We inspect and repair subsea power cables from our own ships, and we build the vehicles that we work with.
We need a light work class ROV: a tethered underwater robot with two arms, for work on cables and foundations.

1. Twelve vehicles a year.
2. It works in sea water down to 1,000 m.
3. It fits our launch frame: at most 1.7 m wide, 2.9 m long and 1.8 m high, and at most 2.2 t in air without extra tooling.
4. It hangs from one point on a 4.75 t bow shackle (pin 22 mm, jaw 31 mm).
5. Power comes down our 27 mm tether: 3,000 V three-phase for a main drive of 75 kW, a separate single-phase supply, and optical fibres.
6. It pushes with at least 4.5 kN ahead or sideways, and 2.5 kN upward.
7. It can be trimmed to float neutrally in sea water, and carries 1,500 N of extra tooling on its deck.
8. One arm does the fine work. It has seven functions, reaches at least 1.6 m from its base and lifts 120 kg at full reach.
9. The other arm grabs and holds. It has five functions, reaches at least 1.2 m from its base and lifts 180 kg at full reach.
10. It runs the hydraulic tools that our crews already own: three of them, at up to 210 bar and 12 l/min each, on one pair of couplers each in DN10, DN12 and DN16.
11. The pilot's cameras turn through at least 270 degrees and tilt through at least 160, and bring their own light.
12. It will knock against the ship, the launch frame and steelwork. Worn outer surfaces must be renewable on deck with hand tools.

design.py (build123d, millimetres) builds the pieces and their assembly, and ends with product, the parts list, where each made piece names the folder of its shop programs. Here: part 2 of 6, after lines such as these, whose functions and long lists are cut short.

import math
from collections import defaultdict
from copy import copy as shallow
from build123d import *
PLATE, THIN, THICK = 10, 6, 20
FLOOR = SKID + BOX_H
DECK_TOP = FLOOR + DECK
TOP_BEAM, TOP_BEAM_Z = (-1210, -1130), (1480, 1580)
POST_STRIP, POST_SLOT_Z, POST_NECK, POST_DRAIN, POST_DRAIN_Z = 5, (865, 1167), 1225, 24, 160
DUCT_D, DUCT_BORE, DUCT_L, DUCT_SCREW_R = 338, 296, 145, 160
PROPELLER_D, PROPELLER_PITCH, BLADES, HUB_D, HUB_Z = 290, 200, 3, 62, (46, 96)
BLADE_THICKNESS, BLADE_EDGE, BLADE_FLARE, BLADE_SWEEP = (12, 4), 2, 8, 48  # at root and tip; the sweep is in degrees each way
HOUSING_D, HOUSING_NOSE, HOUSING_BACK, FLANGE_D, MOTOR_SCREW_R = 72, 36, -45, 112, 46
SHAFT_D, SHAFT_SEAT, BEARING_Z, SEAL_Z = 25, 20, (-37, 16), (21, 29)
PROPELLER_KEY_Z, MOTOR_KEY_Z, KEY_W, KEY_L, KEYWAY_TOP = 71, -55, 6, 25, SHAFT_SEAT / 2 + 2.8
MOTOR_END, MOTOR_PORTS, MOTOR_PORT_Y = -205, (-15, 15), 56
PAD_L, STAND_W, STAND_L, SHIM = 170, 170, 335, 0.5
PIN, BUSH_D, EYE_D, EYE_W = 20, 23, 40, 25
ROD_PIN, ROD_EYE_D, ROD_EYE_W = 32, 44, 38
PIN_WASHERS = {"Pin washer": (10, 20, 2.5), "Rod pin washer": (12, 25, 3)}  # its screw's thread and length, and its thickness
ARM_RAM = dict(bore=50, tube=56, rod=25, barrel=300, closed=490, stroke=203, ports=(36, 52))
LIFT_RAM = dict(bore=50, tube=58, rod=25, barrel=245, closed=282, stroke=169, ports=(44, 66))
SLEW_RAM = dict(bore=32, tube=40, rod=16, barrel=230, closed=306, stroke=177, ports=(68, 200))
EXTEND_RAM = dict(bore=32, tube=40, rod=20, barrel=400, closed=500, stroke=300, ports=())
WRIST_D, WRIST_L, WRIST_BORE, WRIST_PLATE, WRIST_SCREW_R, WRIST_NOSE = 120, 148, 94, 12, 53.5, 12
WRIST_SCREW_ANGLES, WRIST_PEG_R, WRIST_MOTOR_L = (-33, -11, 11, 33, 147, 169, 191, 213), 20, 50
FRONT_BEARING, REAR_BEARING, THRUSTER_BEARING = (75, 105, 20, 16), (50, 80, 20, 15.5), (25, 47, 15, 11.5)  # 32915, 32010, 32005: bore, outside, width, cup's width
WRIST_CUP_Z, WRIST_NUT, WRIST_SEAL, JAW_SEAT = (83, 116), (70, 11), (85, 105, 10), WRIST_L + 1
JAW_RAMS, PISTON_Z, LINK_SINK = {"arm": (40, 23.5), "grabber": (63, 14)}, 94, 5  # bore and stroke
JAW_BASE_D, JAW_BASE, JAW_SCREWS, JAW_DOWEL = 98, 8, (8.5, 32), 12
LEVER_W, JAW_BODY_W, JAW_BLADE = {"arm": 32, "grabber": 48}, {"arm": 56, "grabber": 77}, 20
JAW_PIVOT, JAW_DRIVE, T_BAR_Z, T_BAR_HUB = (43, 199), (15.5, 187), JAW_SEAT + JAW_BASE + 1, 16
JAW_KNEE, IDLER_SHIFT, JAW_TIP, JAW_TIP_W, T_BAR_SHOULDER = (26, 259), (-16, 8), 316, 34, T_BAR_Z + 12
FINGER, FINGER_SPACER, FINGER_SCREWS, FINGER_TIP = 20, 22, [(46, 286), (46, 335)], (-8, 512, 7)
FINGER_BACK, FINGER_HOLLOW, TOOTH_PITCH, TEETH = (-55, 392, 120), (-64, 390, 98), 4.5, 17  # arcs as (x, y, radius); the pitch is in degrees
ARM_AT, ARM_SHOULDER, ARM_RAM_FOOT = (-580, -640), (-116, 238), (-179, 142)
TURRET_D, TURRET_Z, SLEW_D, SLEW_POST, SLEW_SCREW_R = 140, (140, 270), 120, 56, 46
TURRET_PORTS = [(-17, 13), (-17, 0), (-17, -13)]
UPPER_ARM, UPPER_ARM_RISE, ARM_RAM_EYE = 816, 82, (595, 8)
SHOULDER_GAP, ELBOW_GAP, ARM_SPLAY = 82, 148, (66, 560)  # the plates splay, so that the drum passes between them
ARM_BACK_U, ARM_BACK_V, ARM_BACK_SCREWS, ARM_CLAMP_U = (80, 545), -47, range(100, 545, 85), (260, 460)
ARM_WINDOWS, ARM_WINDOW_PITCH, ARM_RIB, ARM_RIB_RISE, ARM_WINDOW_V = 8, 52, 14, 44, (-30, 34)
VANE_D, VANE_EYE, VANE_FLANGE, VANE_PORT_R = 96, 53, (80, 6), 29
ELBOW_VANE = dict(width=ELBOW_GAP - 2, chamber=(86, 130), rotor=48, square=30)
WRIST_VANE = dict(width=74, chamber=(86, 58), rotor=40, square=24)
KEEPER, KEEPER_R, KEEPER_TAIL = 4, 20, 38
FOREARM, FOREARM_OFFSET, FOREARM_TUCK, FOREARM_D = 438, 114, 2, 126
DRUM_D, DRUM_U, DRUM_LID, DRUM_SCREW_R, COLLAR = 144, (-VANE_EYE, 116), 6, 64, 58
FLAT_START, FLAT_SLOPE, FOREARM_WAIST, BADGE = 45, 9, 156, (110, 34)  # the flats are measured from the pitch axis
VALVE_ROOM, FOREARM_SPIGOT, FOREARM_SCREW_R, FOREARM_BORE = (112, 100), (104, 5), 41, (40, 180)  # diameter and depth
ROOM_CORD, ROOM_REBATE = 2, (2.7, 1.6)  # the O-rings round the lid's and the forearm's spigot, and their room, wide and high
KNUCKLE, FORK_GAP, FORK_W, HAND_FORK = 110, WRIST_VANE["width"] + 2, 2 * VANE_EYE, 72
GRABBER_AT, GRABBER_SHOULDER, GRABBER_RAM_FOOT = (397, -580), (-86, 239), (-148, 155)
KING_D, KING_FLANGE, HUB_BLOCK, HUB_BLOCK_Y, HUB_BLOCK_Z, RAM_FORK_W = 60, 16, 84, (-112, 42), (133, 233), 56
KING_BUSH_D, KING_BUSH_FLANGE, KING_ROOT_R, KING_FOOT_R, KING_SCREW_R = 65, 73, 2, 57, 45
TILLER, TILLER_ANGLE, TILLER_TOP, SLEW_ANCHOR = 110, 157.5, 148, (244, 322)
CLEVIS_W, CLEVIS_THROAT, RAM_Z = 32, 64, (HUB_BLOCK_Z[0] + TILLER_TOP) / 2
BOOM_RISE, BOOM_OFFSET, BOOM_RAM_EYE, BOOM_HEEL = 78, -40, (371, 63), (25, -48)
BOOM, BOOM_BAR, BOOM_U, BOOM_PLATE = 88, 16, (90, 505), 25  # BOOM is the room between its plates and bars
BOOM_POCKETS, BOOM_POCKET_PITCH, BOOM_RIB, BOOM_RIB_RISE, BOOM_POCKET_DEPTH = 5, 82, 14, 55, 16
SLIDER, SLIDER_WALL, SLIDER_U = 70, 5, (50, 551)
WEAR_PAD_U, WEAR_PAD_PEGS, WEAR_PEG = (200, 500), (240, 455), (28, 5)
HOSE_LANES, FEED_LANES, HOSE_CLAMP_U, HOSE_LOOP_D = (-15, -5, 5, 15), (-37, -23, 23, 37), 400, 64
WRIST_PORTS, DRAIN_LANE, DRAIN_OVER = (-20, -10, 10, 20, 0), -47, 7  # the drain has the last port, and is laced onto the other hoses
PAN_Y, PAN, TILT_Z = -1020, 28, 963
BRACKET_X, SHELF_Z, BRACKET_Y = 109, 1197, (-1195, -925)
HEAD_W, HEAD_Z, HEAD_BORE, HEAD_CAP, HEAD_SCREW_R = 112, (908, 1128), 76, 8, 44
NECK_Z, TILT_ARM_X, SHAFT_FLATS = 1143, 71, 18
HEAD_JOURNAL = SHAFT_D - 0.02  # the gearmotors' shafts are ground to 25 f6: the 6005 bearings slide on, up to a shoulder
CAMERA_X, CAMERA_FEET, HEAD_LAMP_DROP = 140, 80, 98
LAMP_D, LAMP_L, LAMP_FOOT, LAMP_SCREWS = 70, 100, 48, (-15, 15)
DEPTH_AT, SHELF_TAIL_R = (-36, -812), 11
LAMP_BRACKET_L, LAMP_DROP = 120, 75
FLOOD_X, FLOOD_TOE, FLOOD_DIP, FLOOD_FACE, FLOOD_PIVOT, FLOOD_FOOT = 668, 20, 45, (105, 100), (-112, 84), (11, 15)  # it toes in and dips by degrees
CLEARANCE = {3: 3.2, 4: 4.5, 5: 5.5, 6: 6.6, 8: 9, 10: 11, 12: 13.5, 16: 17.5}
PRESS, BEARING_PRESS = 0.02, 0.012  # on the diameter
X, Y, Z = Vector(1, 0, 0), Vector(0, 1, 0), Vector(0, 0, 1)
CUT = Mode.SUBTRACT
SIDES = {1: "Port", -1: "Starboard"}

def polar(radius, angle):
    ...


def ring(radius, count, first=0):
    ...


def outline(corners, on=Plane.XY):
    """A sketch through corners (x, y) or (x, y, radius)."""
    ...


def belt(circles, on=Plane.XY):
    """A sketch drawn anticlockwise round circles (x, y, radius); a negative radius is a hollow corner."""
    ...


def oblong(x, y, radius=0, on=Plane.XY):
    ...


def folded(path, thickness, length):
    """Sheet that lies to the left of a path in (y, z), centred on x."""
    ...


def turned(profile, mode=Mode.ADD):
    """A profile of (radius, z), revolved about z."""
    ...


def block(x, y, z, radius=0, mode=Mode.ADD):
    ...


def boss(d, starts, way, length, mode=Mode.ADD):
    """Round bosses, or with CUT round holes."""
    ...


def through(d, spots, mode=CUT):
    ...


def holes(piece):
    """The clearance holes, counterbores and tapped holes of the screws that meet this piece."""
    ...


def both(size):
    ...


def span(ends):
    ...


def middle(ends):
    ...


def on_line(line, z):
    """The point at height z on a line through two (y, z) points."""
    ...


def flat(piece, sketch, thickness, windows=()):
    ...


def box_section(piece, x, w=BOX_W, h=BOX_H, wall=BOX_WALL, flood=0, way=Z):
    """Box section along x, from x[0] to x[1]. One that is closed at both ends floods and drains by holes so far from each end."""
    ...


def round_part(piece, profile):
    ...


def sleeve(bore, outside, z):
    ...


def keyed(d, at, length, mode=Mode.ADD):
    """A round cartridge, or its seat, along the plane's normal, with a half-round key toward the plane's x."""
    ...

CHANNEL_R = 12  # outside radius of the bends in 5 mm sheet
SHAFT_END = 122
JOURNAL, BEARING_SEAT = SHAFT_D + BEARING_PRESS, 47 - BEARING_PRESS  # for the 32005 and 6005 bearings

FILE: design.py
def blade_section(angle):
    """A blade's section through the axis, in (radius, z): thick in the middle and at the root, where it flares into the hub."""
    level, wall, tip = middle(HUB_Z) + PROPELLER_PITCH * angle / 360, HUB_D / 2 - 0.05, PROPELLER_D / 2 + 5
    root, end = [(BLADE_EDGE + (thickness - BLADE_EDGE) * (1 - (angle / BLADE_SWEEP) ** 2)) / 2 for thickness in BLADE_THICKNESS]
    half = [(wall - 10, root + BLADE_FLARE + 1, 0), (wall, root + BLADE_FLARE + 1, 0), (wall, root, BLADE_FLARE)]
    half += [(wall + (tip - wall) * k / 6, root + (end - root) * k / 6, 0) for k in range(1, 7)]
    return [(r, level - rise, radius) for r, rise, radius in half] + [(r, level + rise, radius) for r, rise, radius in half[::-1]]


def make_propeller():
    """Both faces of a blade are alike, for equal thrust ahead and astern."""
    tip, hub = PROPELLER_D / 2, HUB_D / 2
    edge = [(*polar(hub - 1, -45), 0), (*polar(hub + 10.45, -29), -10.5), (*polar(86, -10), 36), (*polar(tip + 4, -42), 0)]
    with BuildPart(mode=Mode.PRIVATE) as blade:
        loft([outline(blade_section(angle), Plane.XZ).rotate(Axis.Z, angle) for angle in range(-BLADE_SWEEP, BLADE_SWEEP + 1, 12)])
        plan = belt(edge + [(tip + 60, 0, 0)] + [(x, -y, r) for x, y, r in edge[::-1]], Plane.XY.offset(HUB_Z[0]))
        extrude(plan, span(HUB_Z), Z, mode=Mode.INTERSECT)
        boss(PROPELLER_D, [(0, 0, 0)], Z, DUCT_L, Mode.INTERSECT)
    with BuildPart() as propeller:
        boss(HUB_D, [(0, 0, HUB_Z[0])], Z, span(HUB_Z))
        with PolarLocations(0, BLADES):
            add(blade.part)
        through(SHAFT_SEAT, [(0, 0)])
        block(both(KEY_W), (0, KEYWAY_TOP), HUB_Z, mode=CUT)
    return propeller.part


def make_propeller_cap():
    z = HUB_Z[1]
    return round_part("Propeller cap", [(17, z), (HUB_D / 2, z), (HUB_D / 2, z + 10), (23, z + 58, 5), (0, z + 58), (0, SHAFT_END + 2), (17, SHAFT_END + 2)])


def make_thruster_motor():
    with BuildPart() as motor:
        turned([(16, BEARING_Z[0] - 3), (20.5, BEARING_Z[0] - 3), (20.5, BEARING_Z[0] - SHIM), (27.95, BEARING_Z[0] - SHIM), (27.95, -39.3), (26, -39.3), (26, -42.7),
                (27.95, -42.7), (27.95, HOUSING_BACK), (FLANGE_D / 2, HOUSING_BACK), (FLANGE_D / 2, HOUSING_BACK - 14), (45, HOUSING_BACK - 14),
                (45, MOTOR_END + 45), (0, MOTOR_END + 45), (0, -150), (34.5, -150), (34.5, -90), (16, -90)])
        block(both(76), both(76), (MOTOR_END, MOTOR_END + 45), 8)
        boss(18, [(x, y, MOTOR_END) for x, y in ring(MOTOR_SCREW_R, 4, 45)], Z, HOUSING_BACK - 14 - MOTOR_END, CUT)
        boss(24, [(x, 38, MOTOR_END + 22) for x in MOTOR_PORTS], Y, MOTOR_PORT_Y - 38)
        boss(16, [(0, -38, MOTOR_END + 22)], -Y, MOTOR_PORT_Y - 38)
        holes("Thruster motor")
    return motor.part


def make_thruster_motor_shaft():
    with BuildPart() as shaft:
        turned([(0, -149.9), (34, -149.9), (34, -90.1), (15.9, -90.1), (15.9, -41), (SHAFT_SEAT / 2, -41), (SHAFT_SEAT / 2, -76), (0, -76)])
        block(both(KEY_W), (0, KEYWAY_TOP), (-76, -41), mode=CUT)
    return shaft.part


def make_bearing_shim():
    """Chosen on the bench for 0.02 to 0.08 of end play"""
    return sleeve(37, 46.9, (0, SHIM))


def raceway(bore, outside, width, cup):
    """The cup's radius at its back face and at its lip."""
    lip = outside / 2 - 0.12 * (outside - bore) / 2
    return lip - 0.28 * cup, lip


def taper_cup(bore, outside, width, cup):
    """Its back face stands on z = 0."""
    back, lip = raceway(bore, outside, width, cup)
    return round_part(None, [(back, 0), (outside / 2, 0), (outside / 2, cup), (lip, cup)])


def taper_cone(bore, outside, width, cup):
    """The inner ring with the envelope of its rollers."""
    (back, lip), r, rib = raceway(bore, outside, width, cup), bore / 2, bore / 2 + 0.2 * (outside - bore)
    return round_part(None, [(r, 0.5), (back + 0.08, 0.5), (lip + 0.08, cup + 0.5), (rib, cup + 1.5), (rib, width), (r, width)])


def make_taper_bearing_cup():
    return taper_cup(*THRUSTER_BEARING)


def make_taper_bearing_cone():
    return taper_cone(*THRUSTER_BEARING)


def lip_seal(bore, outside, width):
    r, rim = bore / 2, (outside + PRESS) / 2
    return round_part(None, [(r + 1.5, 0), (rim, 0), (rim, width), (rim - 2, width), (rim - 2, 2), (r + 3, 2), (r + 2.5, width - 0.5), (r + 1.5, width - 0.5), (r, 0.72 * width)])


def make_shaft_seal():
    """Its lip is drawn as it lies on the smallest of its shafts."""
    return lip_seal(HEAD_JOURNAL, 40, 7)


def make_key():
    return flat(None, oblong(both(KEY_W), both(KEY_L), KEY_W / 2), KEY_W)


def o_ring(bore, cord):
    with BuildPart() as seal:
        Torus((bore + cord) / 2, cord / 2)
    return seal.part


def make_motor_o_ring():
    return o_ring(52, 2.5)


# ================================================================ pins and cylinders
def headed_pin(piece, stack, d=PIN):
    r, end, head = d / 2 - 0.02, -stack - 0.5, d / 2 + 5
    return round_part(piece, [(0, end), (r - 1, end), (r, end + 1), (r, 0), (head, 0), (head, 4), (head - 1, 5), (0, 5)])


PIN_STACKS = {"Arm pin": SHOULDER_GAP + 2 * PLATE, "Arm rod pin": ELBOW_GAP + 2 * PLATE, "Boom pin": BOOM + 2 * BOOM_PLATE, "Boom rod pin": BOOM + 2 * BOOM_PLATE,
              "Ram foot pin": RAM_FORK_W, "Slider pin": SLIDER, "Tiller pin": CLEVIS_W}


def make_arm_pin():
    return headed_pin("Arm pin", PIN_STACKS["Arm pin"])


def make_arm_rod_pin():
    return headed_pin("Arm rod pin", PIN_STACKS["Arm rod pin"])


def make_boom_pin():
    return headed_pin("Boom pin", PIN_STACKS["Boom pin"])


def make_boom_rod_pin():
    return headed_pin("Boom rod pin", PIN_STACKS["Boom rod pin"], ROD_PIN)


def make_rod_spacer():
    """Keeps the lift cylinder's eye in the middle of the boom."""
    return sleeve(ROD_PIN + 0.3, ROD_PIN + 8, (0, (BOOM - ROD_EYE_W) / 2 - 0.5))


def make_ram_foot_pin():
    return headed_pin("Ram foot pin", PIN_STACKS["Ram foot pin"])


def make_slider_pin():
    return headed_pin("Slider pin", PIN_STACKS["Slider pin"])


def make_tiller_pin():
    return headed_pin("Tiller pin", PIN_STACKS["Tiller pin"])


def make_pin_washer():
    return sleeve(10.5, 30, (0, PIN_WASHERS["Pin washer"][2]))


def make_rod_pin_washer():
    return sleeve(13, 37, (0, PIN_WASHERS["Rod pin washer"][2]))


def flanged_bush(bore, outside, flange, thickness, length):
    return round_part(None, [(bore / 2, -length), (outside / 2, -length), (outside / 2, 0), (flange / 2, 0), (flange / 2, thickness), (bore / 2, thickness)])


def make_pin_bush():
    return flanged_bush(PIN + 0.08, BUSH_D + PRESS, 30, 1.5, 10)


def make_king_bush():
    """Its mouth is chamfered, to clear the king post's root."""
    with BuildPart() as bush:
        add(flanged_bush(KING_D + 0.14, KING_BUSH_D + PRESS, KING_BUSH_FLANGE, 2, 28))
        chamfer(bush.faces().sort_by(Axis.Z)[-1].inner_wires()[0].edges(), KING_ROOT_R)
    return bush.part


def ram_eye(x, width, d=EYE_D, pin=PIN):
    boss(d, [(x, 0, -width / 2)], Z, width)
    boss(pin + 0.1, [(x, 0, -width / 2)], Z, width, CUT)


def ram_barrel(ram, eye_width, side=1, square=False):
    """The foot's pin lies along z at the origin, the rod runs out along x, and the ports look to one side."""
    tube, length = ram["tube"], ram["barrel"] - 23
    with BuildPart() as barrel:
        if square:
            extrude(oblong(both(tube), both(tube), 8, Plane.YZ.offset(23)), length - 3, X)
        else:
            boss(tube, [(23, 0, 0)], X, length - 3)
        boss(tube - 10, [(23, 0, 0)], X, length)
        block((0, 24), both(28), both(EYE_W))
        ram_eye(0, eye_width)
        if ram["ports"]:
            boss(14, [(x, 0, 0) for x in ram["ports"]], Z * side, tube / 2 + 6)
        boss(ram["bore"], [(30, 0, 0)], X, ram["stroke"] + 18, CUT)
        boss(ram["rod"] + 0.1, [(30, 0, 0)], X, ram["barrel"], CUT)
    return barrel.part


def ram_rod(ram, *eye):
    with BuildPart() as rod:
        boss(ram["bore"] - 0.1, [(30, 0, 0)], X, 18)
        boss(ram["rod"] - 0.02, [(30, 0, 0)], X, ram["closed"] - 43)
        ram_eye(ram["closed"], *eye)
    return rod.part


def make_arm_cylinder_barrel():
    return ram_barrel(ARM_RAM, EYE_W, -1, True)


def make_arm_cylinder_rod():
    return ram_rod(ARM_RAM, ELBOW_GAP - 1)


def make_lift_cylinder_barrel():
    return ram_barrel(LIFT_RAM, EYE_W, -1)


def make_lift_cylinder_rod():
    return ram_rod(LIFT_RAM, ROD_EYE_W, ROD_EYE_D, ROD_PIN)


def make_slew_cylinder_barrel():
    return ram_barrel(SLEW_RAM, EYE_W)


def make_slew_cylinder_rod():
    """Its clevis straddles the tiller."""
    end, gap = SLEW_RAM["closed"], TILLER_TOP - HUB_BLOCK_Z[0] + 1
    root = end - CLEVIS_THROAT - 8
    with BuildPart() as rod:
        add(ram_rod(SLEW_RAM, CLEVIS_W))
        extrude(belt([(root, -10, 0), (end, 0, EYE_D / 2), (root, 10, 0)]), CLEVIS_W / 2, both=True)
        block((end - CLEVIS_THROAT, end + EYE_D), both(2 * EYE_D), both(gap), mode=CUT)
        through(PIN + 0.1, [(end, 0)])
    return rod.part


def make_extension_cylinder_barrel():
    return ram_barrel(EXTEND_RAM, BOOM - 1)


def make_extension_cylinder_rod():
    return ram_rod(EXTEND_RAM, SLIDER - 2 * SLIDER_WALL - 1)


# ================================================================ wrist and jaw drive of both arms: z runs toward the jaws
SPINDLE_Z = (WRIST_CUP_Z[0] - REAR_BEARING[2] - WRIST_NUT[1], WRIST_CUP_Z[1] + FRONT_BEARING[2])  # its tail, and its collar
WRIST_WEB = WRIST_CUP_Z[0] + 4


def make_wrist_housing():
    """Two taper roller bearings stand back to back on the shoulders of its web."""
    r, motor, (rear_z, front_z), nose = WRIST_D / 2, WRIST_BORE / 2, WRIST_CUP_Z, WRIST_L - WRIST_NOSE
    rear, front = [(bearing[1] - BEARING_PRESS) / 2 for bearing in (REAR_BEARING, FRONT_BEARING)]
    return round_part("Wrist housing", [
        (motor + 0.7, 0), (r - 0.5, 0), (r, 0.5), (r, nose), (r - 1, nose), (r - 1, WRIST_L - 2), (r - 3, WRIST_L), (front + 0.5, WRIST_L), (front, WRIST_L - 1), (front, front_z),
        (front - 5, front_z), (front - 5, WRIST_WEB), (rear - 4.5, WRIST_WEB), (rear - 4.5, rear_z), (rear, rear_z), (rear, WRIST_MOTOR_L + 1), (rear + 0.5, WRIST_MOTOR_L),
        (motor, WRIST_MOTOR_L), (motor, 2.5)])


def make_wrist_motor():
    """Two pegs in the plate behind it take its torque. Its case oil fills the housing, which its drain holds at the reservoir's pressure."""
    r, face = WRIST_BORE / 2 - 0.03, WRIST_MOTOR_L
    with BuildPart() as motor:
        turned([(0, 0), (r, 0), (r, face - 11.7), (45, face - 11.7), (45, face - 8.3), (r, face - 8.3), (r, face - 1), (r - 1, face), (16, face), (16, 14), (0, 14)])
        boss(10, [(0, way * WRIST_PEG_R, 0) for way in SIDES], -Z, 8)
    return motor.part


def make_wrist_motor_shaft():
    with BuildPart() as shaft:
        boss(31.9, [(0, 0, 14.5)], Z, SPINDLE_Z[0] - 15)
        block(both(20), both(20), (WRIST_MOTOR_L, SPINDLE_Z[0] + 15), 2)
    return shaft.part


def make_front_wrist_bearing_cup():
    return taper_cup(*FRONT_BEARING)


def make_front_wrist_bearing_cone():
    return taper_cone(*FRONT_BEARING)


def make_rear_wrist_bearing_cup():
    return taper_cup(*REAR_BEARING)


def make_rear_wrist_bearing_cone():
    return taper_cone(*REAR_BEARING)


def make_wrist_nut():
    """Sets the bearings' preload"""
    d, width = WRIST_NUT
    with BuildPart() as nut:
        turned([(REAR_BEARING[0] / 2, 0), (d / 2, 0), (d / 2, width - 3), (d / 2 - 4.5, width), (REAR_BEARING[0] / 2, width)])
        with PolarLocations(d / 2, 4):
            Box(5, 6, 3 * width, mode=CUT)
    return nut.part


def make_wrist_seal():
    return lip_seal(*WRIST_SEAL)


def jaw_cylinder_barrel(name):
    """It is also the wrist's spindle; the end of its stroke stops the open jaws."""
    (bore, stroke), (tail, collar), land = JAW_RAMS[name], SPINDLE_Z, WRIST_SEAL[0] / 2
    rear, front = [(bearing[0] + BEARING_PRESS) / 2 for bearing in (REAR_BEARING, FRONT_BEARING)]
    thread, step, end = tail + WRIST_NUT[1] + 1.5, WRIST_WEB + 1, PISTON_Z + 12.2 + stroke
    with BuildPart() as barrel:
        turned([(0, tail), (REAR_BEARING[0] / 2, tail), (REAR_BEARING[0] / 2, thread), (rear, thread + 1), (rear, step), (front - 0.5, step), (front, step + 2), (front, collar),
                (land, collar), (land, JAW_SEAT - 1), (land - 0.5, JAW_SEAT), (10.05, JAW_SEAT), (10.05, end), (bore / 2, end), (bore / 2, PISTON_Z - 1), (0, PISTON_Z - 1)])
        block(both(20.05), both(20.05), (tail, tail + 16), 2, CUT)
        holes(f"{name.title()} jaw cylinder barrel")
    return barrel.part


def jaw_cylinder_rod(name):
    r, end = JAW_RAMS[name][0] / 2 - 0.05, T_BAR_Z + T_BAR_HUB
    return round_part(None, [(0, PISTON_Z), (r, PISTON_Z), (r, PISTON_Z + 12), (10, PISTON_Z + 12), (10, T_BAR_Z), (8, T_BAR_Z), (8, end), (0, end)])


def make_arm_jaw_cylinder_barrel():
    return jaw_cylinder_barrel("arm")


def make_arm_jaw_cylinder_rod():
    return jaw_cylinder_rod("arm")


def make_grabber_jaw_cylinder_barrel():
    return jaw_cylinder_barrel("grabber")


def make_grabber_jaw_cylinder_rod():
    return jaw_cylinder_rod("grabber")


def make_wrist_o_ring():
    return o_ring(90, 2.5)


def shifted(point):
    return point[0] + IDLER_SHIFT[0], point[1] + IDLER_SHIFT[1]


JAW_EAR_FOOT = JAW_SEAT + JAW_BASE
JAW_EARS = {"arm": [(40, JAW_SEAT, 0), (40, JAW_EAR_FOOT, 0), (40, JAW_EAR_FOOT + 10.5, -10.5), (*JAW_PIVOT, 13), (*shifted(JAW_PIVOT), 10), (0, JAW_PIVOT[1] - 6, -12)],
            "grabber": [(30, JAW_SEAT, 0), (30, JAW_EAR_FOOT, 0), (30, JAW_EAR_FOOT + 8.5, -8.5), (*JAW_PIVOT, 19), (0, JAW_PIVOT[1] + 12, -22)]}


def jaw_body(name):
    """A flange on the spindle, and two ears with a lug for each lever."""
    ears, half = JAW_EARS[name], JAW_BODY_W[name] / 2
    with BuildPart() as body:
        boss(JAW_BASE_D, [(0, 0, JAW_SEAT)], Z, JAW_BASE)
        for way in SIDES:
            extrude(belt(ears + [(-x, y, r) for x, y, r in ears[-2::-1]], Plane.YZ.offset(way * half)), half - LEVER_W[name] / 2 - 0.5, -X * way)
        through(21, [(0, 0)])
        boss(JAW_DOWEL, [(-50, way * JAW_PIVOT[0], JAW_PIVOT[1]) for way in SIDES], X, 100, CUT)
        holes(f"{name.title()} jaw body")
    return body.part


def make_arm_jaw_body():
    return jaw_body("arm")


def make_grabber_jaw_body():
    return jaw_body("grabber")


def make_t_bar():
    """On the piston rod; the levers' drive pins slide in the slots of its blade."""
    z, top = JAW_DRIVE[1], JAW_DRIVE[1] + 22
    with BuildPart() as bar:
        extrude(outline([(-23, T_BAR_Z), (23, T_BAR_Z), (23, top, 3), (-23, top, 3)], Plane.YZ), JAW_BLADE / 2, both=True)
        block(both(28), both(46), (T_BAR_Z, T_BAR_SHOULDER))
        for way in SIDES:
            extrude(belt([(way * 12.5, z, JAW_DOWEL / 2 + 0.05), (way * 40, z, JAW_DOWEL / 2 + 0.05)], Plane.YZ), 30, both=True, mode=CUT)
        holes("T bar")
    return bar.part


JAW_THROAT = (17, JAW_PIVOT[1] + 14, -9)
LEVER_SLOT = (JAW_PIVOT[0] - 10, JAW_DRIVE[1] + 29)  # its floor and its roof


def lever_fork():
    """The slot for the T bar's blade, and the holes of pivot and drive pin."""
    extrude(oblong((T_BAR_Z, LEVER_SLOT[1]), both(JAW_BLADE + 1), 5.5, Plane.YZ), LEVER_SLOT[0], X, mode=CUT)
    through(JAW_DOWEL + 0.1, [JAW_PIVOT])
    through(JAW_DOWEL, [JAW_DRIVE])


def make_jaw_crank():
    with BuildPart() as crank:
        extrude(belt([(*JAW_DRIVE, 10), (*JAW_PIVOT, 14), (*JAW_KNEE, 11), JAW_THROAT]), LEVER_W["arm"] / 2, both=True)
        lever_fork()
        through(JAW_DOWEL + 0.1, [JAW_KNEE])
    return crank.part


def make_jaw_link():
    """Keeps a jaw parallel."""
    ends = [shifted(JAW_PIVOT), shifted(JAW_KNEE)]
    with BuildPart() as link:
        extrude(belt([(*end, 7.5) for end in ends]), 4, Z)
        through(8.05, ends)
    return link.part


def make_parallel_jaw():
    """Tapers both ways to a narrow tip."""
    heel, half, fork = JAW_KNEE[1] - 13, JAW_BODY_W["arm"] / 2, JAW_KNEE[1] + 18
    with BuildPart() as jaw:
        extrude(belt([(0.2, heel + 10, 0), (*JAW_KNEE, 12), (8, JAW_TIP - 4, 4), (0.2, JAW_TIP, 0)], Plane.YZ), half, both=True)
        for way in SIDES:
            extrude(outline([(way * half, fork), (way * half, JAW_TIP + 1), (way * JAW_TIP_W / 2, JAW_TIP + 1)], Plane.XZ), 50, both=True, mode=CUT)
        extrude(oblong(both(LEVER_W["arm"] + 1), (heel - 20, fork - 1), 5.5, Plane.XZ), 50, both=True, mode=CUT)
        boss(JAW_DOWEL, [(-50, *JAW_KNEE)], X, 100, CUT)
        holes("Parallel jaw")
    return jaw.part


def make_link_screw():
    """Its shoulder is sunk in the piece, so that the thread takes no shear."""
    with BuildPart() as screw:
        turned([(0, -LINK_SINK - 5.5), (2.5, -LINK_SINK - 5.5), (2.5, -LINK_SINK), (3.99, -LINK_SINK), (3.99, 4.3), (6.5, 4.3), (6.5, 9), (0, 9)])
        extrude(hexagon(4, 9), 3, -Z, mode=CUT)
    return screw.part


def make_jaw_stem():
    """A wide lever that carries two fingers."""
    with BuildPart() as stem:
        extrude(belt([(*JAW_DRIVE, 10), (*JAW_PIVOT, 20), (FINGER_SCREWS[1][0], FINGER_SCREWS[1][1] + 6, 17), JAW_THROAT]), LEVER_W["grabber"] / 2, both=True)
        lever_fork()
        holes("Jaw stem")
    return stem.part


def make_finger():
    """Curved, with teeth along its hollow side."""
    x, y, r = FINGER_HOLLOW
    with BuildPart() as finger:
        extrude(belt([(*FINGER_SCREWS[0], 17), FINGER_BACK, FINGER_TIP, (x, y, -r)]), FINGER, Z)
        through(5, [(x + dx, y + dy) for dx, dy in (polar(r - 0.7, 54 - TOOTH_PITCH * k) for k in range(TEETH))])
        holes("Finger")
    return finger.part


def make_finger_spacer():
    """Sets one jaw's fingers outside the other's."""
    return sleeve(CLEARANCE[12], 30, (0, FINGER_SPACER))


# ================================================================ seven-function arm
def square_hole(across, on):
    extrude(oblong(both(across + 0.05), both(across + 0.05), 3, on), ELBOW_GAP, both=True, mode=CUT)


def vane_case(vane):
    width = vane["width"]
    with BuildPart() as case:
        keyed(VANE_D + PRESS, Plane.XY.offset(-width / 2), width)
        through(vane["rotor"], [(0, 0)])
        for way in SIDES:
            boss(VANE_FLANGE[0], [(0, 0, way * width / 2)], -Z * way, VANE_FLANGE[1], CUT)
    return case.part


def vane_shaft(vane):
    """A square pin goes through it; the ports of its rotary union lie in one of its flanges."""
    width, (flange, sunk) = vane["width"], VANE_FLANGE
    with BuildPart() as shaft:
        Cylinder(vane["rotor"] / 2 - 0.05, width)
        for way in SIDES:
            boss(flange - 0.1, [(0, 0, way * (width / 2 - sunk + 0.1))], Z * way, sunk + 0.7)
        square_hole(vane["square"], Plane.XY)
    return shaft.part


def make_elbow_actuator_case():
    return vane_case(ELBOW_VANE)


def make_elbow_actuator_shaft():
    return vane_shaft(ELBOW_VANE)


def make_wrist_actuator_case():
    return vane_case(WRIST_VANE)


def make_wrist_actuator_shaft():
    return vane_shaft(WRIST_VANE)

DRIVE_PINS = {"Elbow drive pin": (ELBOW_VANE["square"], ELBOW_GAP + 2 * PLATE), "Wrist drive pin": (WRIST_VANE["square"], FORK_W)}


def drive_pin(piece):
    """Takes an actuator's torque into both cheeks of its fork."""
    across, length = DRIVE_PINS[piece]
    with BuildPart() as pin:
        block(both(across), both(across), both(length), 3)
        holes(piece)
    return pin.part


def make_elbow_drive_pin():
    return drive_pin("Elbow drive pin")


def make_wrist_drive_pin():
    return drive_pin("Wrist drive pin")


def make_pin_keeper():
    return flat("Pin keeper", belt([(0, 0, KEEPER_R), (KEEPER_TAIL, 0, 8)]), KEEPER)


def make_slew_actuator_foot():
    r = SLEW_POST / 2
    with BuildPart() as foot:
        block(both(TURRET_D), both(TURRET_D), (DECK_TOP, DECK_TOP + 12), 12)
        turned([(0, DECK_TOP), (r, DECK_TOP), (r, 228), (r + 10, 228), (r + 10, 240), (0, 240)])
        holes("Slew actuator foot")
    return foot.part


def make_slew_actuator_case():
    r = SLEW_POST / 2 + 0.05
    with BuildPart() as case:
        keyed(SLEW_D - 0.1, Plane((0, 0, TURRET_Z[0]), x_dir=-Y), span(TURRET_Z) - 0.3)
        boss(SLEW_D + 14, [(0, 0, TURRET_Z[0])], -Z, 12)
        turned([(0, DECK_TOP), (r, DECK_TOP), (r, 227.95), (r + 10, 227.95), (r + 10, 240.05), (0, 240.05)], CUT)
        holes("Slew actuator case")
    return case.part


TURRET_NOSE = SHOULDER_GAP - 4


def make_arm_turret():
    """Its nose carries the shoulder, and the cylinder's foot in a slot."""
    (low, high), (foot_y, foot_z), outside = TURRET_Z, ARM_RAM_FOOT, TURRET_NOSE / 2
    nose = [(-30, low, 0), (-30, high, 0), (-82, high - 12, 12), (*ARM_SHOULDER, 24), (foot_y + 26, foot_z + 29, -11), (foot_y, foot_z, 21), (-112, low - 15, -15)]
    with BuildPart() as turret:
        boss(TURRET_D, [(0, 0, low)], Z, high - low)
        extrude(belt(nose, Plane.YZ), outside, both=True)
        fillet([edge for edge in turret.edges().filter_by(Axis.Z) if abs(abs(edge.center().X) - outside) < 0.01 and edge.center().Y > -60], 11)
        block(both(EYE_W + 1), (foot_y - 40, foot_y + 32), (low - 30, high), 11, CUT)
        keyed(SLEW_D, Plane((0, 0, low), x_dir=-Y), high - low, CUT)
        boss(BUSH_D, [(-100, *ARM_SHOULDER)], X, 200, CUT)
        boss(PIN, [(-100, *ARM_RAM_FOOT)], X, 200, CUT)
    return turret.part


def make_turret_lid():
    """The shoulder cylinder's hoses and sensor lead pass through it to the slew actuator."""
    r = TURRET_D / 2 - 4
    with BuildPart() as lid:
        turned([(0, 0), (r, 0), (r, 12), (r - 4, 16), (0, 16)])
        through(9, TURRET_PORTS)
        holes("Turret lid")
    return lid.part


ARM_PLATE_PATH = [(-60, SHOULDER_GAP / 2), (ARM_SPLAY[0], SHOULDER_GAP / 2, 30), (ARM_SPLAY[1], ELBOW_GAP / 2, 20), (UPPER_ARM + 70, ELBOW_GAP / 2)]
ELBOW_PORT, ELBOW_PORT_D = (UPPER_ARM - 34, 0), 22


def slanted_window(u, length, v, rise, radius):
    """Between two slanting ribs, as corners (u, v); its rear end lies further out."""
    return [(u + rise, v[0], radius), (u + rise + length, v[0], radius), (u + length, v[1], radius), (u, v[1], radius)]


def upper_arm_plate(side):
    """Bent twice, with a ladder of slanting ribs. Its y runs along the arm."""
    edge = belt([(0, 0, 50), (UPPER_ARM, 0, 55), (120, 14, 52)])
    (u0, w0, _), (u1, w1, _) = ARM_PLATE_PATH[1:3]
    level, splayed = Plane.XY, Plane((0, u0, w0), x_dir=X, z_dir=X.cross(Vector(0, u1 - u0, w1 - w0)))
    ladder = [(splayed, 18 + ARM_WINDOW_PITCH * k) for k in range(ARM_WINDOWS)] + [(level, ARM_RAM_EYE[0] + 26 + ARM_WINDOW_PITCH * k) for k in range(2)]
    with BuildPart() as plate:
        folded(ARM_PLATE_PATH, PLATE, 200)
        extrude(Plane((0, 0, ELBOW_GAP / 2), x_dir=Y, z_dir=Z * side) * edge, ELBOW_GAP, both=True, mode=Mode.INTERSECT)
        for on, u in ladder:
            window = slanted_window(u, ARM_WINDOW_PITCH - ARM_RIB, ARM_WINDOW_V, ARM_RIB_RISE, 6)
            extrude(outline([(-side * v, along, r) for along, v, r in window], on), ELBOW_GAP, both=True, mode=CUT)
        through(PIN, [(-side * v, u) for u, v in ((0, 0), ARM_RAM_EYE)])
        through(ELBOW_PORT_D, [ELBOW_PORT[::-1]])
        square_hole(ELBOW_VANE["square"], Plane((0, UPPER_ARM, 0)))
        holes(f"{SIDES[side]} upper arm plate")
    return plate.part


def make_port_upper_arm_plate():
    return upper_arm_plate(1)


def make_starboard_upper_arm_plate():
    return upper_arm_plate(-1)


def make_upper_arm_back():
    """Screwed between the plates, which the three pins line up first"""
    edge = [on_line([(w, u) for u, w, _ in ARM_PLATE_PATH[1:3]], u)[::-1] for u in ARM_BACK_U]
    return flat("Upper arm back", outline([(u, -w) for u, w in edge] + edge[::-1]), PLATE)


DRUM_AXIS, LOOM_HOLE = -FOREARM_OFFSET, 9
OIL_GROOVE = 3  # under the servo valves, so that the oil reaches the forearm


def make_elbow_housing():
    """The round drum with the wrist's servo valves, and behind it the eye for the elbow actuator. The drain's oil fills the drum and the forearm."""
    (top, foot), width, (wide, high) = DRUM_U, ELBOW_VANE["width"], ROOM_REBATE
    with BuildPart() as housing:
        boss(DRUM_D, [(top, DRUM_AXIS, 0)], X, foot - top)
        extrude(belt([(top, -VANE_EYE, 0), (VANE_EYE, -VANE_EYE, 0), (0, 0, VANE_EYE)]), width / 2, both=True)
        fillet([edge for edge in housing.edges().filter_by(Axis.X) if abs(edge.center().Y + VANE_EYE) < 0.01 and abs(edge.center().Z) < width / 2 - 1], 10.5)
        keyed(VANE_D, Plane((0, 0, -width / 2), x_dir=X - Y), width, CUT)
        boss(VALVE_ROOM[0], [(top, DRUM_AXIS, 0)], X, VALVE_ROOM[1], CUT)
        boss(FOREARM_SPIGOT[0] + 0.1, [(foot, DRUM_AXIS, 0)], -X, FOREARM_SPIGOT[1], CUT)
        boss(VALVE_ROOM[0] + 2 * wide, [(top, DRUM_AXIS, 0)], X, high, CUT)
        boss(FOREARM_SPIGOT[0] + 2 * wide, [(foot, DRUM_AXIS, 0)], -X, high - RELIEF, CUT)
        boss(20, [(top, DRUM_AXIS, 0)], X, foot - top, CUT)
        extrude(belt([(0, 0, 11), (*polar(26, 60), 11)], Plane((top + VALVE_ROOM[1], DRUM_AXIS, 0), x_dir=Y, z_dir=X)), OIL_GROOVE, X, mode=CUT)
        boss(16, [(0, VANE_EYE, 0)], -Y, VANE_EYE + FOREARM_OFFSET, CUT)
        holes("Elbow housing")
    return housing.part


def make_valve_room_lid():
    r = DRUM_D / 2
    return round_part("Valve room lid", [(0, -3), (VALVE_ROOM[0] / 2 - 1, -3), (VALVE_ROOM[0] / 2 - 0.1, -2), (VALVE_ROOM[0] / 2 - 0.1, 0), (r, 0), (r, DRUM_LID - 1), (r - 1, DRUM_LID),
                                         (0, DRUM_LID)])


def make_valve_room_o_ring():
    return o_ring(VALVE_ROOM[0], ROOM_CORD)


def make_forearm_o_ring():
    return o_ring(FOREARM_SPIGOT[0], ROOM_CORD)


def make_servo_valve_block():
    return round_part("Servo valve block", [(0, 0), (30, 0), (30, 12), (50, 12), (50, 80), (0, 80)])


PITCH_Z = FOREARM - DRUM_U[1]
FLAT_FOOT = Vector(WRIST_VANE["width"] / 2, 0, PITCH_Z - FLAT_START)
FOREARM_FLAT = Plane(FLAT_FOOT, x_dir=(math.sin(math.radians(FLAT_SLOPE)), 0, -math.cos(math.radians(FLAT_SLOPE))),
                     z_dir=(math.cos(math.radians(FLAT_SLOPE)), 0, math.sin(math.radians(FLAT_SLOPE))))
PITCH_KEY, FILL_PLUG, RELIEF = Vector(0, 0.6, -0.8), 140, 0.3  # the collar stands off the drum, so that the spigot bears under the screws


def make_forearm():
    """Round under its collar; four flats taper it to the eye of the pitch actuator. Its z runs toward the wrist."""
    r, (spigot, proud), (bore, depth), end = FOREARM_D / 2, FOREARM_SPIGOT, FOREARM_BORE, PITCH_Z + VANE_EYE
    run_out = FLAT_FOOT + FOREARM_FLAT.x_dir * ((r + 2 - FLAT_FOOT.X) / FOREARM_FLAT.x_dir.X)
    with BuildPart() as forearm:
        turned([(bore / 2, -proud), (spigot / 2 - 1, -proud), (spigot / 2, 1 - proud), (spigot / 2, RELIEF), (DRUM_D / 2 - 1, RELIEF), (DRUM_D / 2, 1), (DRUM_D / 2, COLLAR - 2),
                (DRUM_D / 2 - 2, COLLAR), (r, COLLAR, 3), (r, end), (0, end), (0, depth), (bore / 2, depth)])
        for way in SIDES:
            extrude(outline([(way * run_out.X, run_out.Z), (way * FLAT_FOOT.X, FLAT_FOOT.Z, 60), (way * FLAT_FOOT.X, end + 1), (way * run_out.X, end + 1)], Plane.XZ), r + 1,
                    both=True, mode=CUT)
        taper = belt([(DRUM_D, -proud, 0), (r + 2, PITCH_Z - FOREARM_WAIST - 30, 0), (0, PITCH_Z, VANE_EYE), (-r - 2, PITCH_Z - FOREARM_WAIST - 30, 0), (-DRUM_D, -proud, 0)], Plane.YZ)
        extrude(taper, DRUM_D, both=True, mode=Mode.INTERSECT)
        keyed(VANE_D, Plane((-r, 0, PITCH_Z), x_dir=PITCH_KEY, z_dir=X), FOREARM_D, CUT)
        boss(25, [(0, 0, depth)], Z, PITCH_Z - depth, CUT)
        extrude(oblong((8, 8 + BADGE[0]), both(BADGE[1]), BADGE[1] / 2, FOREARM_FLAT), 2, both=True, mode=CUT)
        holes("Forearm")
    return forearm.part


YAW_KEY = Z - X


def make_wrist_knuckle():
    """A yoke on the forearm's eye, with the barrel of the yaw actuator across its foot. The loom lies in a groove in the starboard cheek."""
    half = WRIST_VANE["width"] / 2
    with BuildPart() as knuckle:
        extrude(belt([(0, 0, half), (KNUCKLE, -half, 0), (KNUCKLE, half, 0)]), FORK_W / 2, both=True)
        boss(FORK_W, [(KNUCKLE, -half, 0)], Y, 2 * half)
        extrude(oblong((-2 * half, KNUCKLE - VANE_EYE), both(FORK_GAP), 5.5, Plane.XZ), half, both=True, mode=CUT)
        keyed(VANE_D, Plane((KNUCKLE, -half, 0), x_dir=YAW_KEY, z_dir=Y), 2 * half, CUT)
        square_hole(WRIST_VANE["square"], Plane.XY)
        boss(LOOM_HOLE, [(VANE_PORT_R, 0, 0)], -Z, FORK_W, CUT)
        extrude(belt([(VANE_PORT_R, 0, 6.5), (KNUCKLE - 8, 0, 6.5)], Plane.XY.offset(-FORK_W / 2)), 8, Z, mode=CUT)
        holes("Wrist knuckle")
    return knuckle.part


def wrist_plate(thickness=WRIST_PLATE):
    boss(WRIST_D, [(0, 0, 0)], -Z, thickness)
    through(10.2, [(0, way * WRIST_PEG_R) for way in SIDES])


LUG_R, LUG_FOOT, LUG_FLAT, LUG_LOOM = 40, (48, -32), -20, FORK_GAP / 2 + 5


def make_hand_fork():
    """Turned to the wrist's own diameter, then slotted for the knuckle."""
    top, (x, z) = -HAND_FORK - LUG_R, LUG_FOOT
    with BuildPart() as fork:
        wrist_plate(-top)
        block(both(WRIST_D), both(FORK_GAP), (top, -WRIST_PLATE), mode=CUT)
        extrude(belt([(-WRIST_D, 1, 0), (-WRIST_D, z, 0), (-x - 12, z, 0), (0, -HAND_FORK, LUG_R), (x + 12, z, 0), (WRIST_D, z, 0), (WRIST_D, 1, 0)], Plane.XZ), WRIST_D, both=True,
                mode=Mode.INTERSECT)
        for way in SIDES:
            block(both(WRIST_D), sorted((way * FORK_W / 2, way * WRIST_D)), (top, LUG_FLAT), mode=CUT)
        square_hole(WRIST_VANE["square"], Plane((0, 0, -HAND_FORK), x_dir=X, z_dir=Y))
        boss(LOOM_HOLE, [(0, 0, VANE_PORT_R - HAND_FORK)], -Y, WRIST_D, CUT)
        boss(6, [(0, -LUG_LOOM, 0)], -Z, HAND_FORK - VANE_PORT_R, CUT)
        holes("Hand fork")
    return fork.part


CAMERA_BANDS, CAMERA_REACH = both(35), WRIST_D / 2 + 32


def make_wrist_camera():
    """On a saddle, held by two band clamps round the wrist housing."""
    r = WRIST_D / 2
    with BuildPart() as camera:
        for z in CAMERA_BANDS:
            turned([(r, z - 6), (r + 1.2, z - 6), (r + 1.2, z + 6), (r, z + 6)])
            boss(9, [(-r - 5, -14, z)], Y, 28)
        block((r + 0.5, CAMERA_REACH - 10), both(24), both(47))
        boss(36, [(CAMERA_REACH, 0, -31)], Z, 62)
        boss(26, [(CAMERA_REACH, 0, 31)], -Z, 2, CUT)
    return camera.part


# ================================================================ five-function grabber
TILLER_EYE = polar(TILLER, TILLER_ANGLE)
KING_TOP, ANCHOR_TOP = HUB_BLOCK_Z[1] + 2.3, RAM_Z + EYE_W / 2 + 0.5


def make_king_post():
    r, flange = KING_D / 2 - 0.03, DECK_TOP + KING_FLANGE
    return round_part("King post", [(0, DECK_TOP), (KING_FOOT_R, DECK_TOP), (KING_FOOT_R, flange), (r, flange, KING_ROOT_R), (r, KING_TOP - 1), (r - 1, KING_TOP), (0, KING_TOP)])


def make_king_cap():
    r = KING_BUSH_FLANGE / 2
    return round_part("King cap", [(0, 0), (r, 0), (r, 6), (r - 2, 8), (0, 8)])


def make_anchor_post():
    """The slew cylinder's foot turns on it; its spigot stands in the deck"""
    r, seat, foot = PIN / 2 - 0.02, RAM_Z - EYE_W / 2, FLOOR + 0.5
    return round_part("Anchor post", [(0, foot), (r - 1, foot), (r, foot + 1), (r, DECK_TOP), (22, DECK_TOP), (22, seat - 8), (19, seat - 8), (19, seat), (r, seat),
                                      (r, ANCHOR_TOP - 1), (r - 1, ANCHOR_TOP), (0, ANCHOR_TOP)])


def make_grabber_hub():
    """A block on the king post, with the shoulder on top, the lift cylinder's fork ahead and the tiller to starboard."""
    (front, back), (low, high), (foot_y, foot_z) = HUB_BLOCK_Y, HUB_BLOCK_Z, GRABBER_RAM_FOOT
    shoulder, fork = GRABBER_SHOULDER[0] - front, foot_z - low
    with BuildPart() as hub:
        extrude(belt([(front, low, 0), (back, low, 0), (back, high, 0), (front + 2 * shoulder + 11, high + 11, -11), (*GRABBER_SHOULDER, shoulder)], Plane.YZ), HUB_BLOCK / 2, both=True)
        extrude(belt([(front, low, 0), (front, low + 2 * fork, 0), (foot_y, foot_z, fork)], Plane.YZ), RAM_FORK_W / 2, both=True)
        extrude(belt([(-6, 0, 31), (*TILLER_EYE, 21)], Plane.XY.offset(low)), TILLER_TOP - low, Z)
        roots = [edge for edge in hub.edges().filter_by(Axis.Z) if edge.length < 20 and -HUB_BLOCK / 2 - 0.01 < edge.center().X < 0 and -40 < edge.center().Y < back + 0.01]
        fillet(roots, 11)
        fillet([edge for edge in hub.edges().filter_by(Axis.Z) if abs(abs(edge.center().X) - RAM_FORK_W / 2) < 0.01], 11)
        block(both(EYE_W + 1), (foot_y - 40, front), HUB_BLOCK_Z, 11, CUT)
        through(KING_BUSH_D, [(0, 0)])
        through(PIN, [TILLER_EYE])
        boss(BUSH_D, [(-100, *GRABBER_SHOULDER)], X, 200, CUT)
        boss(PIN, [(-100, *GRABBER_RAM_FOOT)], X, 200, CUT)
    return hub.part


BAR_V = [BOOM_OFFSET + v for v in both(BOOM + BOOM_BAR)]  # the middles of the back and the front bar


def boom_plate(side):
    """Tapers to both ends from the lift cylinder's pin; slanting ribs stand between its pockets. Its z runs to port."""
    inner, outer = (0, BOOM_PLATE)[::side]
    top, back, front, v = BOOM_U[1], BAR_V[0] - 14, BAR_V[1] + 14, [BOOM_OFFSET + edge for edge in both(BOOM - 8)]
    pockets = [slanted_window(44 + BOOM_POCKET_PITCH * k, BOOM_POCKET_PITCH - BOOM_RIB, v, BOOM_RIB_RISE, 6.5) for k in range(BOOM_POCKETS)]
    pockets[-1][1:3] = [(top - 50, edge, 6.5) for edge in v]
    windows = [[(100, 33, 7), (330, 33, 7)], [(250, 54, 7), (335, 54, 7), (335, 69, 7)], [(405, 33, 7), (455, 33, 7), (405, 58, 7)]]
    with BuildPart() as plate:
        extrude(belt([(0, 0, 32), (35, back + 40, 40), (top - 8, back + 8, 8), (top - 8, front - 8, 8), (*BOOM_RAM_EYE, 29)]), BOOM_PLATE, Z)
        extrude([outline(pocket, Plane.XY.offset(outer)) for pocket in pockets], BOOM_POCKET_DEPTH, both=True, mode=CUT)
        extrude([belt(window) for window in windows], BOOM_PLATE, Z, mode=CUT)
        boss(WEAR_PEG[0], [(u, BOOM_OFFSET, inner) for u in WEAR_PAD_PEGS], Z * side, WEAR_PEG[1] + 0.5, CUT)
        through(PIN, [(0, 0), BOOM_HEEL])
        through(ROD_PIN, [BOOM_RAM_EYE])
        holes(f"{SIDES[side]} boom plate")
    return plate.part


def make_port_boom_plate():
    return boom_plate(1)


def make_starboard_boom_plate():
    return boom_plate(-1)


def boom_bar(piece):
    """Closes the boom between its plates; its inner face stands on z = 0."""
    with BuildPart() as bar:
        block(BOOM_U, both(BOOM), (0, BOOM_BAR))
        boss(WEAR_PEG[0], [(u, 0, 0) for u in WEAR_PAD_PEGS], Z, WEAR_PEG[1] + 0.5, CUT)
        holes(piece)
    return bar.part


def make_boom_front_bar():
    return boom_bar("Boom front bar")


def make_boom_back_bar():
    return boom_bar("Boom back bar")


def make_wear_pad():
    """Held in the boom by its two pegs"""
    with BuildPart() as pad:
        block(WEAR_PAD_U, both(56), ((SLIDER - BOOM) / 2 + 0.25, 0), 5)
        boss(WEAR_PEG[0] - 0.3, [(u, 0, 0) for u in WEAR_PAD_PEGS], Z, WEAR_PEG[1])
    return pad.part


def make_hose_clamp():
    """Holds two hoses side by side"""
    with BuildPart() as clamp:
        block(both(24), both(26), (0, 14), 2)
        boss(8, [(-12, y, 6) for y in both(span(FEED_LANES[2:]))], X, 24, CUT)
        holes("Hose clamp")
    return clamp.part


def make_slider():
    """The inner boom."""
    with BuildPart() as slider:
        add(box_section(None, SLIDER_U, SLIDER, SLIDER, SLIDER_WALL))
        through(PIN, [(BOOM_HEEL[0] + EXTEND_RAM["closed"], BOOM_HEEL[1] - BOOM_OFFSET)])
    return slider.part


def make_slider_end_plate():
    with BuildPart() as plate:
        wrist_plate()
        through(9, [(w, SLIDER / 2 + 6) for w in WRIST_PORTS])
        holes("Slider end plate")
    return plate.part


# ================================================================ camera head
SHELF = [(-1100, 1235), (-1100, SHELF_Z, CHANNEL_R), (DEPTH_AT[1] + SHELF_TAIL_R, SHELF_Z)]
SHELF_BACK = -895
LAMP_BRACKET = [(55, 0), (0, 0, CHANNEL_R), (0, -LAMP_DROP - 20)]
PAN_MOTOR_Z = (HEAD_Z[1] - 105, HEAD_Z[1] - 14)
TILT_MOTOR_L = HEAD_W - 28


def make_bracket_side():
    (front, back), top = BRACKET_Y, TOP_BEAM_Z[0]
    sketch = outline([(front, top), (front, 1443, 3), (-1035, 1440, 15), (-992, 1400, 15), (-992, 1298, 15), (-1040, 1255, 15), (-1100, 1253, 15),
                      (-1100, SHELF_Z, 10), (SHELF_BACK, SHELF_Z, 5), (SHELF_BACK, 1265, 20), (back, 1330, 30), (back, top)])
    return flat("Bracket side", sketch, THIN)


def make_bracket_top():
    return flat("Bracket top", oblong(both(2 * BRACKET_X), BRACKET_Y, 2), PLATE)


def make_bracket_shelf():
    """Its tail carries the depth sensor, outside the cameras' sweep"""
    front = SHELF[0][0]
    edge = belt([(-BRACKET_X, SHELF_BACK, 0), (-BRACKET_X, front, 0), (BRACKET_X, front, 0), (BRACKET_X, SHELF_BACK, 0), (*DEPTH_AT, SHELF_TAIL_R)], Plane.XY.offset(SHELF_Z))
    with BuildPart() as shelf:
        folded(SHELF, POST_STRIP, 2 * BRACKET_X)
        extrude(edge, 50, both=True, mode=Mode.INTERSECT)
        holes("Bracket shelf")
    return shelf.part


def make_lamp_bracket():
    with BuildPart() as bracket:
        folded(LAMP_BRACKET, POST_STRIP, LAMP_BRACKET_L)
        holes("Lamp bracket")
    return bracket.part


def flats(z, way, length):
    """Two flats on a shaft's end."""
    for side in SIDES:
        block(both(30), sorted((side * SHAFT_FLATS / 2, side * 15)), sorted((z, z - way * length)), mode=CUT)


def make_pan_neck():
    with BuildPart() as neck:
        boss(62, [(0, 0, NECK_Z)], Z, SHELF_Z - NECK_Z)
        block(both(30), both(SHAFT_FLATS + 0.05), (NECK_Z, NECK_Z + 14), 4.5, CUT)
        holes("Pan neck")
    return neck.part


def make_head_housing():
    """Oil-filled: the pan gearmotor stands above the tilt gearmotor."""
    half, (low, high) = HEAD_W / 2, HEAD_Z
    with BuildPart() as housing:
        section = [(half, -52, 6), (half, 58, 6), (-half, 58, 6), (-half, -52, 6), (0, -88, 85)]
        extrude(outline(section, Plane.XY.offset(low)), high - low, Z)
        keyed(HEAD_BORE, Plane((0, 0, PAN_MOTOR_Z[0]), x_dir=-Y), high - PAN_MOTOR_Z[0], CUT)
        keyed(HEAD_BORE, Plane((-half, 0, TILT_Z), x_dir=-Y, z_dir=X), HEAD_W, CUT)
        boss(12, [(0, 0, TILT_Z)], Z, 70, CUT)
        holes("Head housing")
    return housing.part


def make_head_cap():
    """Carries a 6005 bearing and a 25 x 40 seal. Its spigot clamps the gearmotor, and leaves the gasket 0.8."""
    r = HEAD_BORE / 2 - 0.03
    return round_part("Head cap", [(24, -14), (r - 1, -14), (r, -13), (r, 0.8), (50, 0.8), (50, HEAD_CAP), (20.5, HEAD_CAP), (20, HEAD_CAP - 0.5), (20, 1), (18.5, 1),
                                   (18.5, -2), (BEARING_SEAT / 2, -2), (BEARING_SEAT / 2, -13.5)])


def make_head_gasket():
    return round_part("Head gasket", [(HEAD_BORE / 2, 0), (50, 0), (50, 1), (HEAD_BORE / 2, 1)])


def make_head_bearing_outer_ring():
    return sleeve(32.5, 47, (0, 12))


def make_head_bearing_inner_ring():
    return sleeve(SHAFT_D, 32, (0, 12))


def make_pan_gearmotor():
    with BuildPart() as case:
        keyed(HEAD_BORE - 0.04, Plane((0, 0, PAN_MOTOR_Z[0]), x_dir=-Y), span(PAN_MOTOR_Z))
        boss(38, [(0, 0, PAN_MOTOR_Z[1])], -Z, 30, CUT)
    return case.part


def make_pan_gearmotor_shaft():
    top = NECK_Z + 14
    with BuildPart() as shaft:
        turned([(0, PAN_MOTOR_Z[1] - 29.9), (18.95, PAN_MOTOR_Z[1] - 29.9), (18.95, PAN_MOTOR_Z[1] - 1), (15, PAN_MOTOR_Z[1] - 1), (15, PAN_MOTOR_Z[1]),
                (HEAD_JOURNAL / 2, PAN_MOTOR_Z[1]), (HEAD_JOURNAL / 2, top), (0, top)])
        flats(top, 1, 15)
        holes("Pan gearmotor shaft")
    return shaft.part


def make_tilt_gearmotor():
    """Its waist leaves a way for the leads."""
    with BuildPart() as case:
        keyed(HEAD_BORE - 0.04, Plane.XY.offset(-TILT_MOTOR_L / 2), TILT_MOTOR_L)
        turned([(28, -14), (50, -14), (50, 14), (28, 14)], CUT)
        through(38, [(0, 0)])
    return case.part


def make_tilt_gearmotor_shaft():
    end = TILT_ARM_X + THIN - 0.3
    with BuildPart() as shaft:
        Cylinder(HEAD_JOURNAL / 2, 2 * end)
        Cylinder(15, TILT_MOTOR_L)
        Cylinder(18.95, TILT_MOTOR_L - 2)
        for way in SIDES:
            flats(way * end, way, THIN - 0.3)
        holes("Tilt gearmotor shaft")
    return shaft.part


def make_tilt_arm():
    """Carries a camera, and a lamp under it."""
    reach, drop = CAMERA_FEET + 14, -HEAD_LAMP_DROP - 14
    sketch = outline([(-reach, 22, 10), (-reach, -22, 10), (-65, -40, 10), (-65, drop, 10), (-5, drop, 10), (15, -22, 20), (reach, -22, 10), (reach, 22, 10)])
    return flat("Tilt arm", sketch, THIN, [oblong(both(SHAFT_D + 0.4), both(SHAFT_FLATS + 0.2), 1)])


def camera(piece, d):
    """Looks along +z; its two feet point to +x."""
    r = d / 2
    with BuildPart() as case:
        turned([(0, -120), (r - 12, -120), (r - 5, -112), (r - 5, 70), (r, 70), (r, 100), (r - 2, 102), (r - 11, 102), (r - 11, 92), (0, 92)])
        for z in both(2 * CAMERA_FEET):
            boss(d, [(0, 0, z - 12)], Z, 24)
            block((0, CAMERA_X - TILT_ARM_X - THIN), both(30), (z - 12, z + 12))
        boss(22, [(0, 0, -120)], -Z, 40)
        holes(piece)
    return case.part


def port_glass(d, z):
    return round_part(None, [(0, z), (d / 2, z), (d / 2, z + 6), (0, z + 6)])


def make_zoom_camera():
    return camera("Zoom camera", 100)


def make_zoom_camera_window():
    return port_glass(78, 92)


def make_low_light_camera():
    return camera("Low light camera", 86)


def make_low_light_camera_window():
    return port_glass(64, 92)


def make_lamp():
    """Shines along +z; its foot points to +x."""
    r, face = LAMP_D / 2, 62
    with BuildPart() as lamp:
        turned([(0, face - LAMP_L - 55), (9, face - LAMP_L - 55), (9, face - LAMP_L - 20), (14, face - LAMP_L - 20), (14, face - LAMP_L), (r - 3, face - LAMP_L, 18),
                (r - 3, face - 28), (r, face - 28), (r, face), (r - 6, face), (r - 6, face - 7), (0, face - 7)])
        block((0, LAMP_FOOT), both(20), both(48))
        holes("Lamp")
    return lamp.part


def make_lamp_window():
    return port_glass(LAMP_D - 12, 55)


FLOOD_HEAD = Plane((0, *FLOOD_PIVOT), x_dir=X, z_dir=(0, *polar(1, 180 + FLOOD_DIP)))
